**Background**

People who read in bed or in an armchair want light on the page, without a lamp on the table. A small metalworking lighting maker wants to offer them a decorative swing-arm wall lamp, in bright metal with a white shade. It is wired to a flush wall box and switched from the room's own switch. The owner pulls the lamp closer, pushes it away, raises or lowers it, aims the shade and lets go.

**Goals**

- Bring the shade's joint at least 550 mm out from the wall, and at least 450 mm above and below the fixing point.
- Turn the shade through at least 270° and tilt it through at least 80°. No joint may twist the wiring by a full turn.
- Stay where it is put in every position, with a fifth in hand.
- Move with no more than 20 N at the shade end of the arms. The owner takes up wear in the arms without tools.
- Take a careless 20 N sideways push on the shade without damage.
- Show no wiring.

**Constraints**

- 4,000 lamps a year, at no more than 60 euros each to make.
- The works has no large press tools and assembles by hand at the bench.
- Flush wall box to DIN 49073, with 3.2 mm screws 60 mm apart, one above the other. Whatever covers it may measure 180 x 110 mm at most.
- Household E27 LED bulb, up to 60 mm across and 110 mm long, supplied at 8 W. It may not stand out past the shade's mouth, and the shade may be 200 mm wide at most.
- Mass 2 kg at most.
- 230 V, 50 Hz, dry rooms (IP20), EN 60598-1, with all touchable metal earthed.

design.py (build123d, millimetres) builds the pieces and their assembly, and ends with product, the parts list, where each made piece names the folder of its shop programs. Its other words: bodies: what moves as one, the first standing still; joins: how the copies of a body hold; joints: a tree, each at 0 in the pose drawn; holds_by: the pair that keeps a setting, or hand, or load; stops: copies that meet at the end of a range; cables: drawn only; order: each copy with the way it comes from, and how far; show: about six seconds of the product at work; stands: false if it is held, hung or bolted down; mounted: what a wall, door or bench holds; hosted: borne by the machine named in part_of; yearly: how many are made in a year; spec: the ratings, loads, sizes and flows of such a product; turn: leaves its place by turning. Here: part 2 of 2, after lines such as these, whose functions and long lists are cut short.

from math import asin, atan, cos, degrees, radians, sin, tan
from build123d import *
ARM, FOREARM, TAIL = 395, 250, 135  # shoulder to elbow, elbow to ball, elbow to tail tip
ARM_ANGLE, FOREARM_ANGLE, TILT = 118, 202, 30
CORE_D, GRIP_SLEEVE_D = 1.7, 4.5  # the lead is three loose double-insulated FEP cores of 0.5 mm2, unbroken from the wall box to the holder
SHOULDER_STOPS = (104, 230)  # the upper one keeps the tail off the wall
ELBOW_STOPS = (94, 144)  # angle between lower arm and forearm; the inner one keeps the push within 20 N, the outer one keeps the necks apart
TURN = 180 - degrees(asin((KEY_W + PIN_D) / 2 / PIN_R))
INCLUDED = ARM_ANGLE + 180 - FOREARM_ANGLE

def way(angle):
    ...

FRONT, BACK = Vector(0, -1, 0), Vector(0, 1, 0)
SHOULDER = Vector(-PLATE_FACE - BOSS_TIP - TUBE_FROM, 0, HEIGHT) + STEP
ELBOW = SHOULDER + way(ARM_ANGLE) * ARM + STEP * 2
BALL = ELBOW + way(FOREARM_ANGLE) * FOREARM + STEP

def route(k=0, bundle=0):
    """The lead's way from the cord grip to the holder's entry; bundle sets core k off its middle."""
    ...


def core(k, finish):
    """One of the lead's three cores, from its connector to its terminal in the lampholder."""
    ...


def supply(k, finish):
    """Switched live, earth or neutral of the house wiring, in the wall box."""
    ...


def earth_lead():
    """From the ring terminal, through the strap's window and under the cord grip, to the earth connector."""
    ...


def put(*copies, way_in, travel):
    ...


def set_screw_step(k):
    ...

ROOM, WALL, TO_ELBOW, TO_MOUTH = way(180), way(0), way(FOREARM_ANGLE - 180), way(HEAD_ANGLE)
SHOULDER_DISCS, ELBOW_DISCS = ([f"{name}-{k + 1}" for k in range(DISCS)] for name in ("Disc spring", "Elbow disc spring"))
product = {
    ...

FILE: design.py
    "joints": [
        {"name": "shoulder", "type": "hinge", "on": "wall", "moves": "arm", "at": SHOULDER, "axis": FRONT,
         "range": [a - ARM_ANGLE for a in SHOULDER_STOPS], "holds_by": ["Friction ring-1", "Arm cup-1"]},
        {"name": "elbow", "type": "hinge", "on": "arm", "moves": "forearm", "at": ELBOW, "axis": FRONT,
         "range": [INCLUDED - a for a in ELBOW_STOPS[::-1]], "holds_by": ["Friction ring-2", "Arm cup-2"]},
        {"name": "turn", "type": "hinge", "on": "forearm", "moves": "swivel", "at": BALL, "axis": TO_ELBOW,
         "range": [-TURN, TURN], "holds_by": ["Swivel plug-1", "Swivel spindle-1"]},
        {"name": "tilt", "type": "hinge", "on": "swivel", "moves": "head", "at": BALL, "axis": FRONT,
         "range": [-TILT, 90 - TILT], "holds_by": ["Ball seat-1", "Ball stem-1"]},
    ],
    "stops": [
        *[{"joint": "shoulder", "at": a - ARM_ANGLE, "between": ["Arm cup-1", "Wall cup-1"]} for a in SHOULDER_STOPS],
        *[{"joint": "elbow", "at": INCLUDED - a, "between": ["Elbow cup-1", "Arm cup-2"]} for a in ELBOW_STOPS],
        *[{"joint": "turn", "at": a, "between": ["Stop pin-1", "Swivel spindle-1"]} for a in (-TURN, TURN)],
        *[{"joint": "tilt", "at": a - TILT, "between": ["Ball stem-1", "Swivel sleeve-1"]} for a in (0, 90)],
    ],
    "cables": [*[wire(k, finish) for wire in (core, supply) for k, finish in ((1, "brown plastic"), (0, "green plastic"), (-1, "blue plastic"))],
               {"d": GRIP_SLEEVE_D, "finish": "white plastic", "through": route()[:2]},  # a sleeve round the cores, in the cord grip and the boss
               earth_lead()],  # the earth cores are green and yellow
    "order": [
        put("Connector-1", "Connector-2", "Connector-3", way_in=ROOM, travel=30),  # onto the house wiring
        put("Strap-1", way_in=ROOM, travel=20),
        put("Stud-1", "Stud-2", way_in=WALL, travel=20),
        put("Box screw-1", "Box screw-2", way_in=ROOM, travel=30),
        put("Wall screw-1", "Wall screw-2", way_in=ROOM, travel=45),
        {"group": "lamp", "steps": [
            put("Backplate-1", way_in=ROOM, travel=20),
            put("Wall boss-1", way_in=ROOM, travel=30),
            *[put(c, way_in=WALL, travel=30) for c in ("Stiffener-1", "Toothed washer-1", "Boss nut-1", "Earth terminal-1", "Earth washer-1", "Earth screw-1", "Cord grip-1")],
            put("Wall cup-1", way_in=ROOM, travel=20), set_screw_step(1),
            put("Friction ring-1", way_in=BACK, travel=20),
            {"group": "lower arm", "steps": [
                put("Lower arm-1", way_in=BACK, travel=20),
                put("Arm cup-1", way_in=-way(ARM_ANGLE), travel=20), set_screw_step(2),
                put("Arm cup-2", way_in=way(ARM_ANGLE), travel=20), set_screw_step(3)]},
            put("@lower arm", way_in=BACK, travel=30),
            put("Pivot washer-1", way_in=BACK, travel=20), put("Pivot bolt-1", way_in=BACK, travel=40),
            *[put(c, way_in=FRONT, travel=20) for c in (*SHOULDER_DISCS, "Wing nut-1")],
            {"group": "forearm", "steps": [
                put("Forearm-1", way_in=BACK, travel=20), put("Swivel spindle-1", way_in=-TO_ELBOW, travel=20),
                put("Swivel plug-1", way_in=TO_ELBOW, travel=FOREARM), put("Stop pin-1", way_in=BACK, travel=10),
                {"group": "ball joint", "steps": [
                    put("Swivel sleeve-1", way_in=BACK, travel=20),
                    {**put("Ball stem-1", way_in=TO_ELBOW, travel=60), "turn": {"at": BALL, "axis": FRONT, "angle": -TILT}},
                    put("Ball seat-1", way_in=TO_ELBOW, travel=50), put("Spring-1", way_in=TO_ELBOW, travel=50)]},
                put("@ball joint", way_in=-TO_ELBOW, travel=30),
                put("Elbow cup-1", way_in=TO_ELBOW, travel=20), set_screw_step(4), put("Tail rod-1", way_in=TO_ELBOW, travel=20)]},
            put("Friction ring-2", way_in=BACK, travel=20),
            put("@forearm", way_in=BACK, travel=30),
            put("Pivot washer-2", way_in=FRONT, travel=20), put("Pivot bolt-2", way_in=FRONT, travel=40),
            *[put(c, way_in=BACK, travel=20) for c in (*ELBOW_DISCS, "Wing nut-2")],
            *[put(c, way_in=TO_MOUTH, travel=t) for c, t in (("Nipple-1", 20), ("Socket cap-1", 65), ("Shade-1", 30), ("Shade washer-1", 200),
                                                            ("Toothed washer-2", 200), ("Shade nut-1", 200), ("Lampholder-1", 200))]]},
        put("@lamp", way_in=ROOM, travel=60),
        put("Cap nut-1", "Cap nut-2", way_in=ROOM, travel=15),
        put("Bulb-1", way_in=TO_MOUTH, travel=180),
    ],
    "show": [
        {"light": True, "seconds": 0.6},
        {"move": {"shoulder": 33.5, "elbow": -30, "tilt": 35}, "seconds": 1.8},
        {"move": {"turn": 70}, "seconds": 0.9},
        {"move": {"turn": -70}, "seconds": 1.2},
        {"move": {"shoulder": 0, "elbow": 0, "tilt": 0, "turn": 0}, "seconds": 1.8},
    ],
    "stands": False,
    "mounted": ["Strap-1", "Box screw-1", "Box screw-2", "Wall screw-1", "Wall screw-2"],
    "spec": {"volts": 230, "watts": 8, "ip": 20, "mates": [["Strap-1", "holes 60"]]},  # a fixed luminaire: switch and fuse are those of the house circuit
}
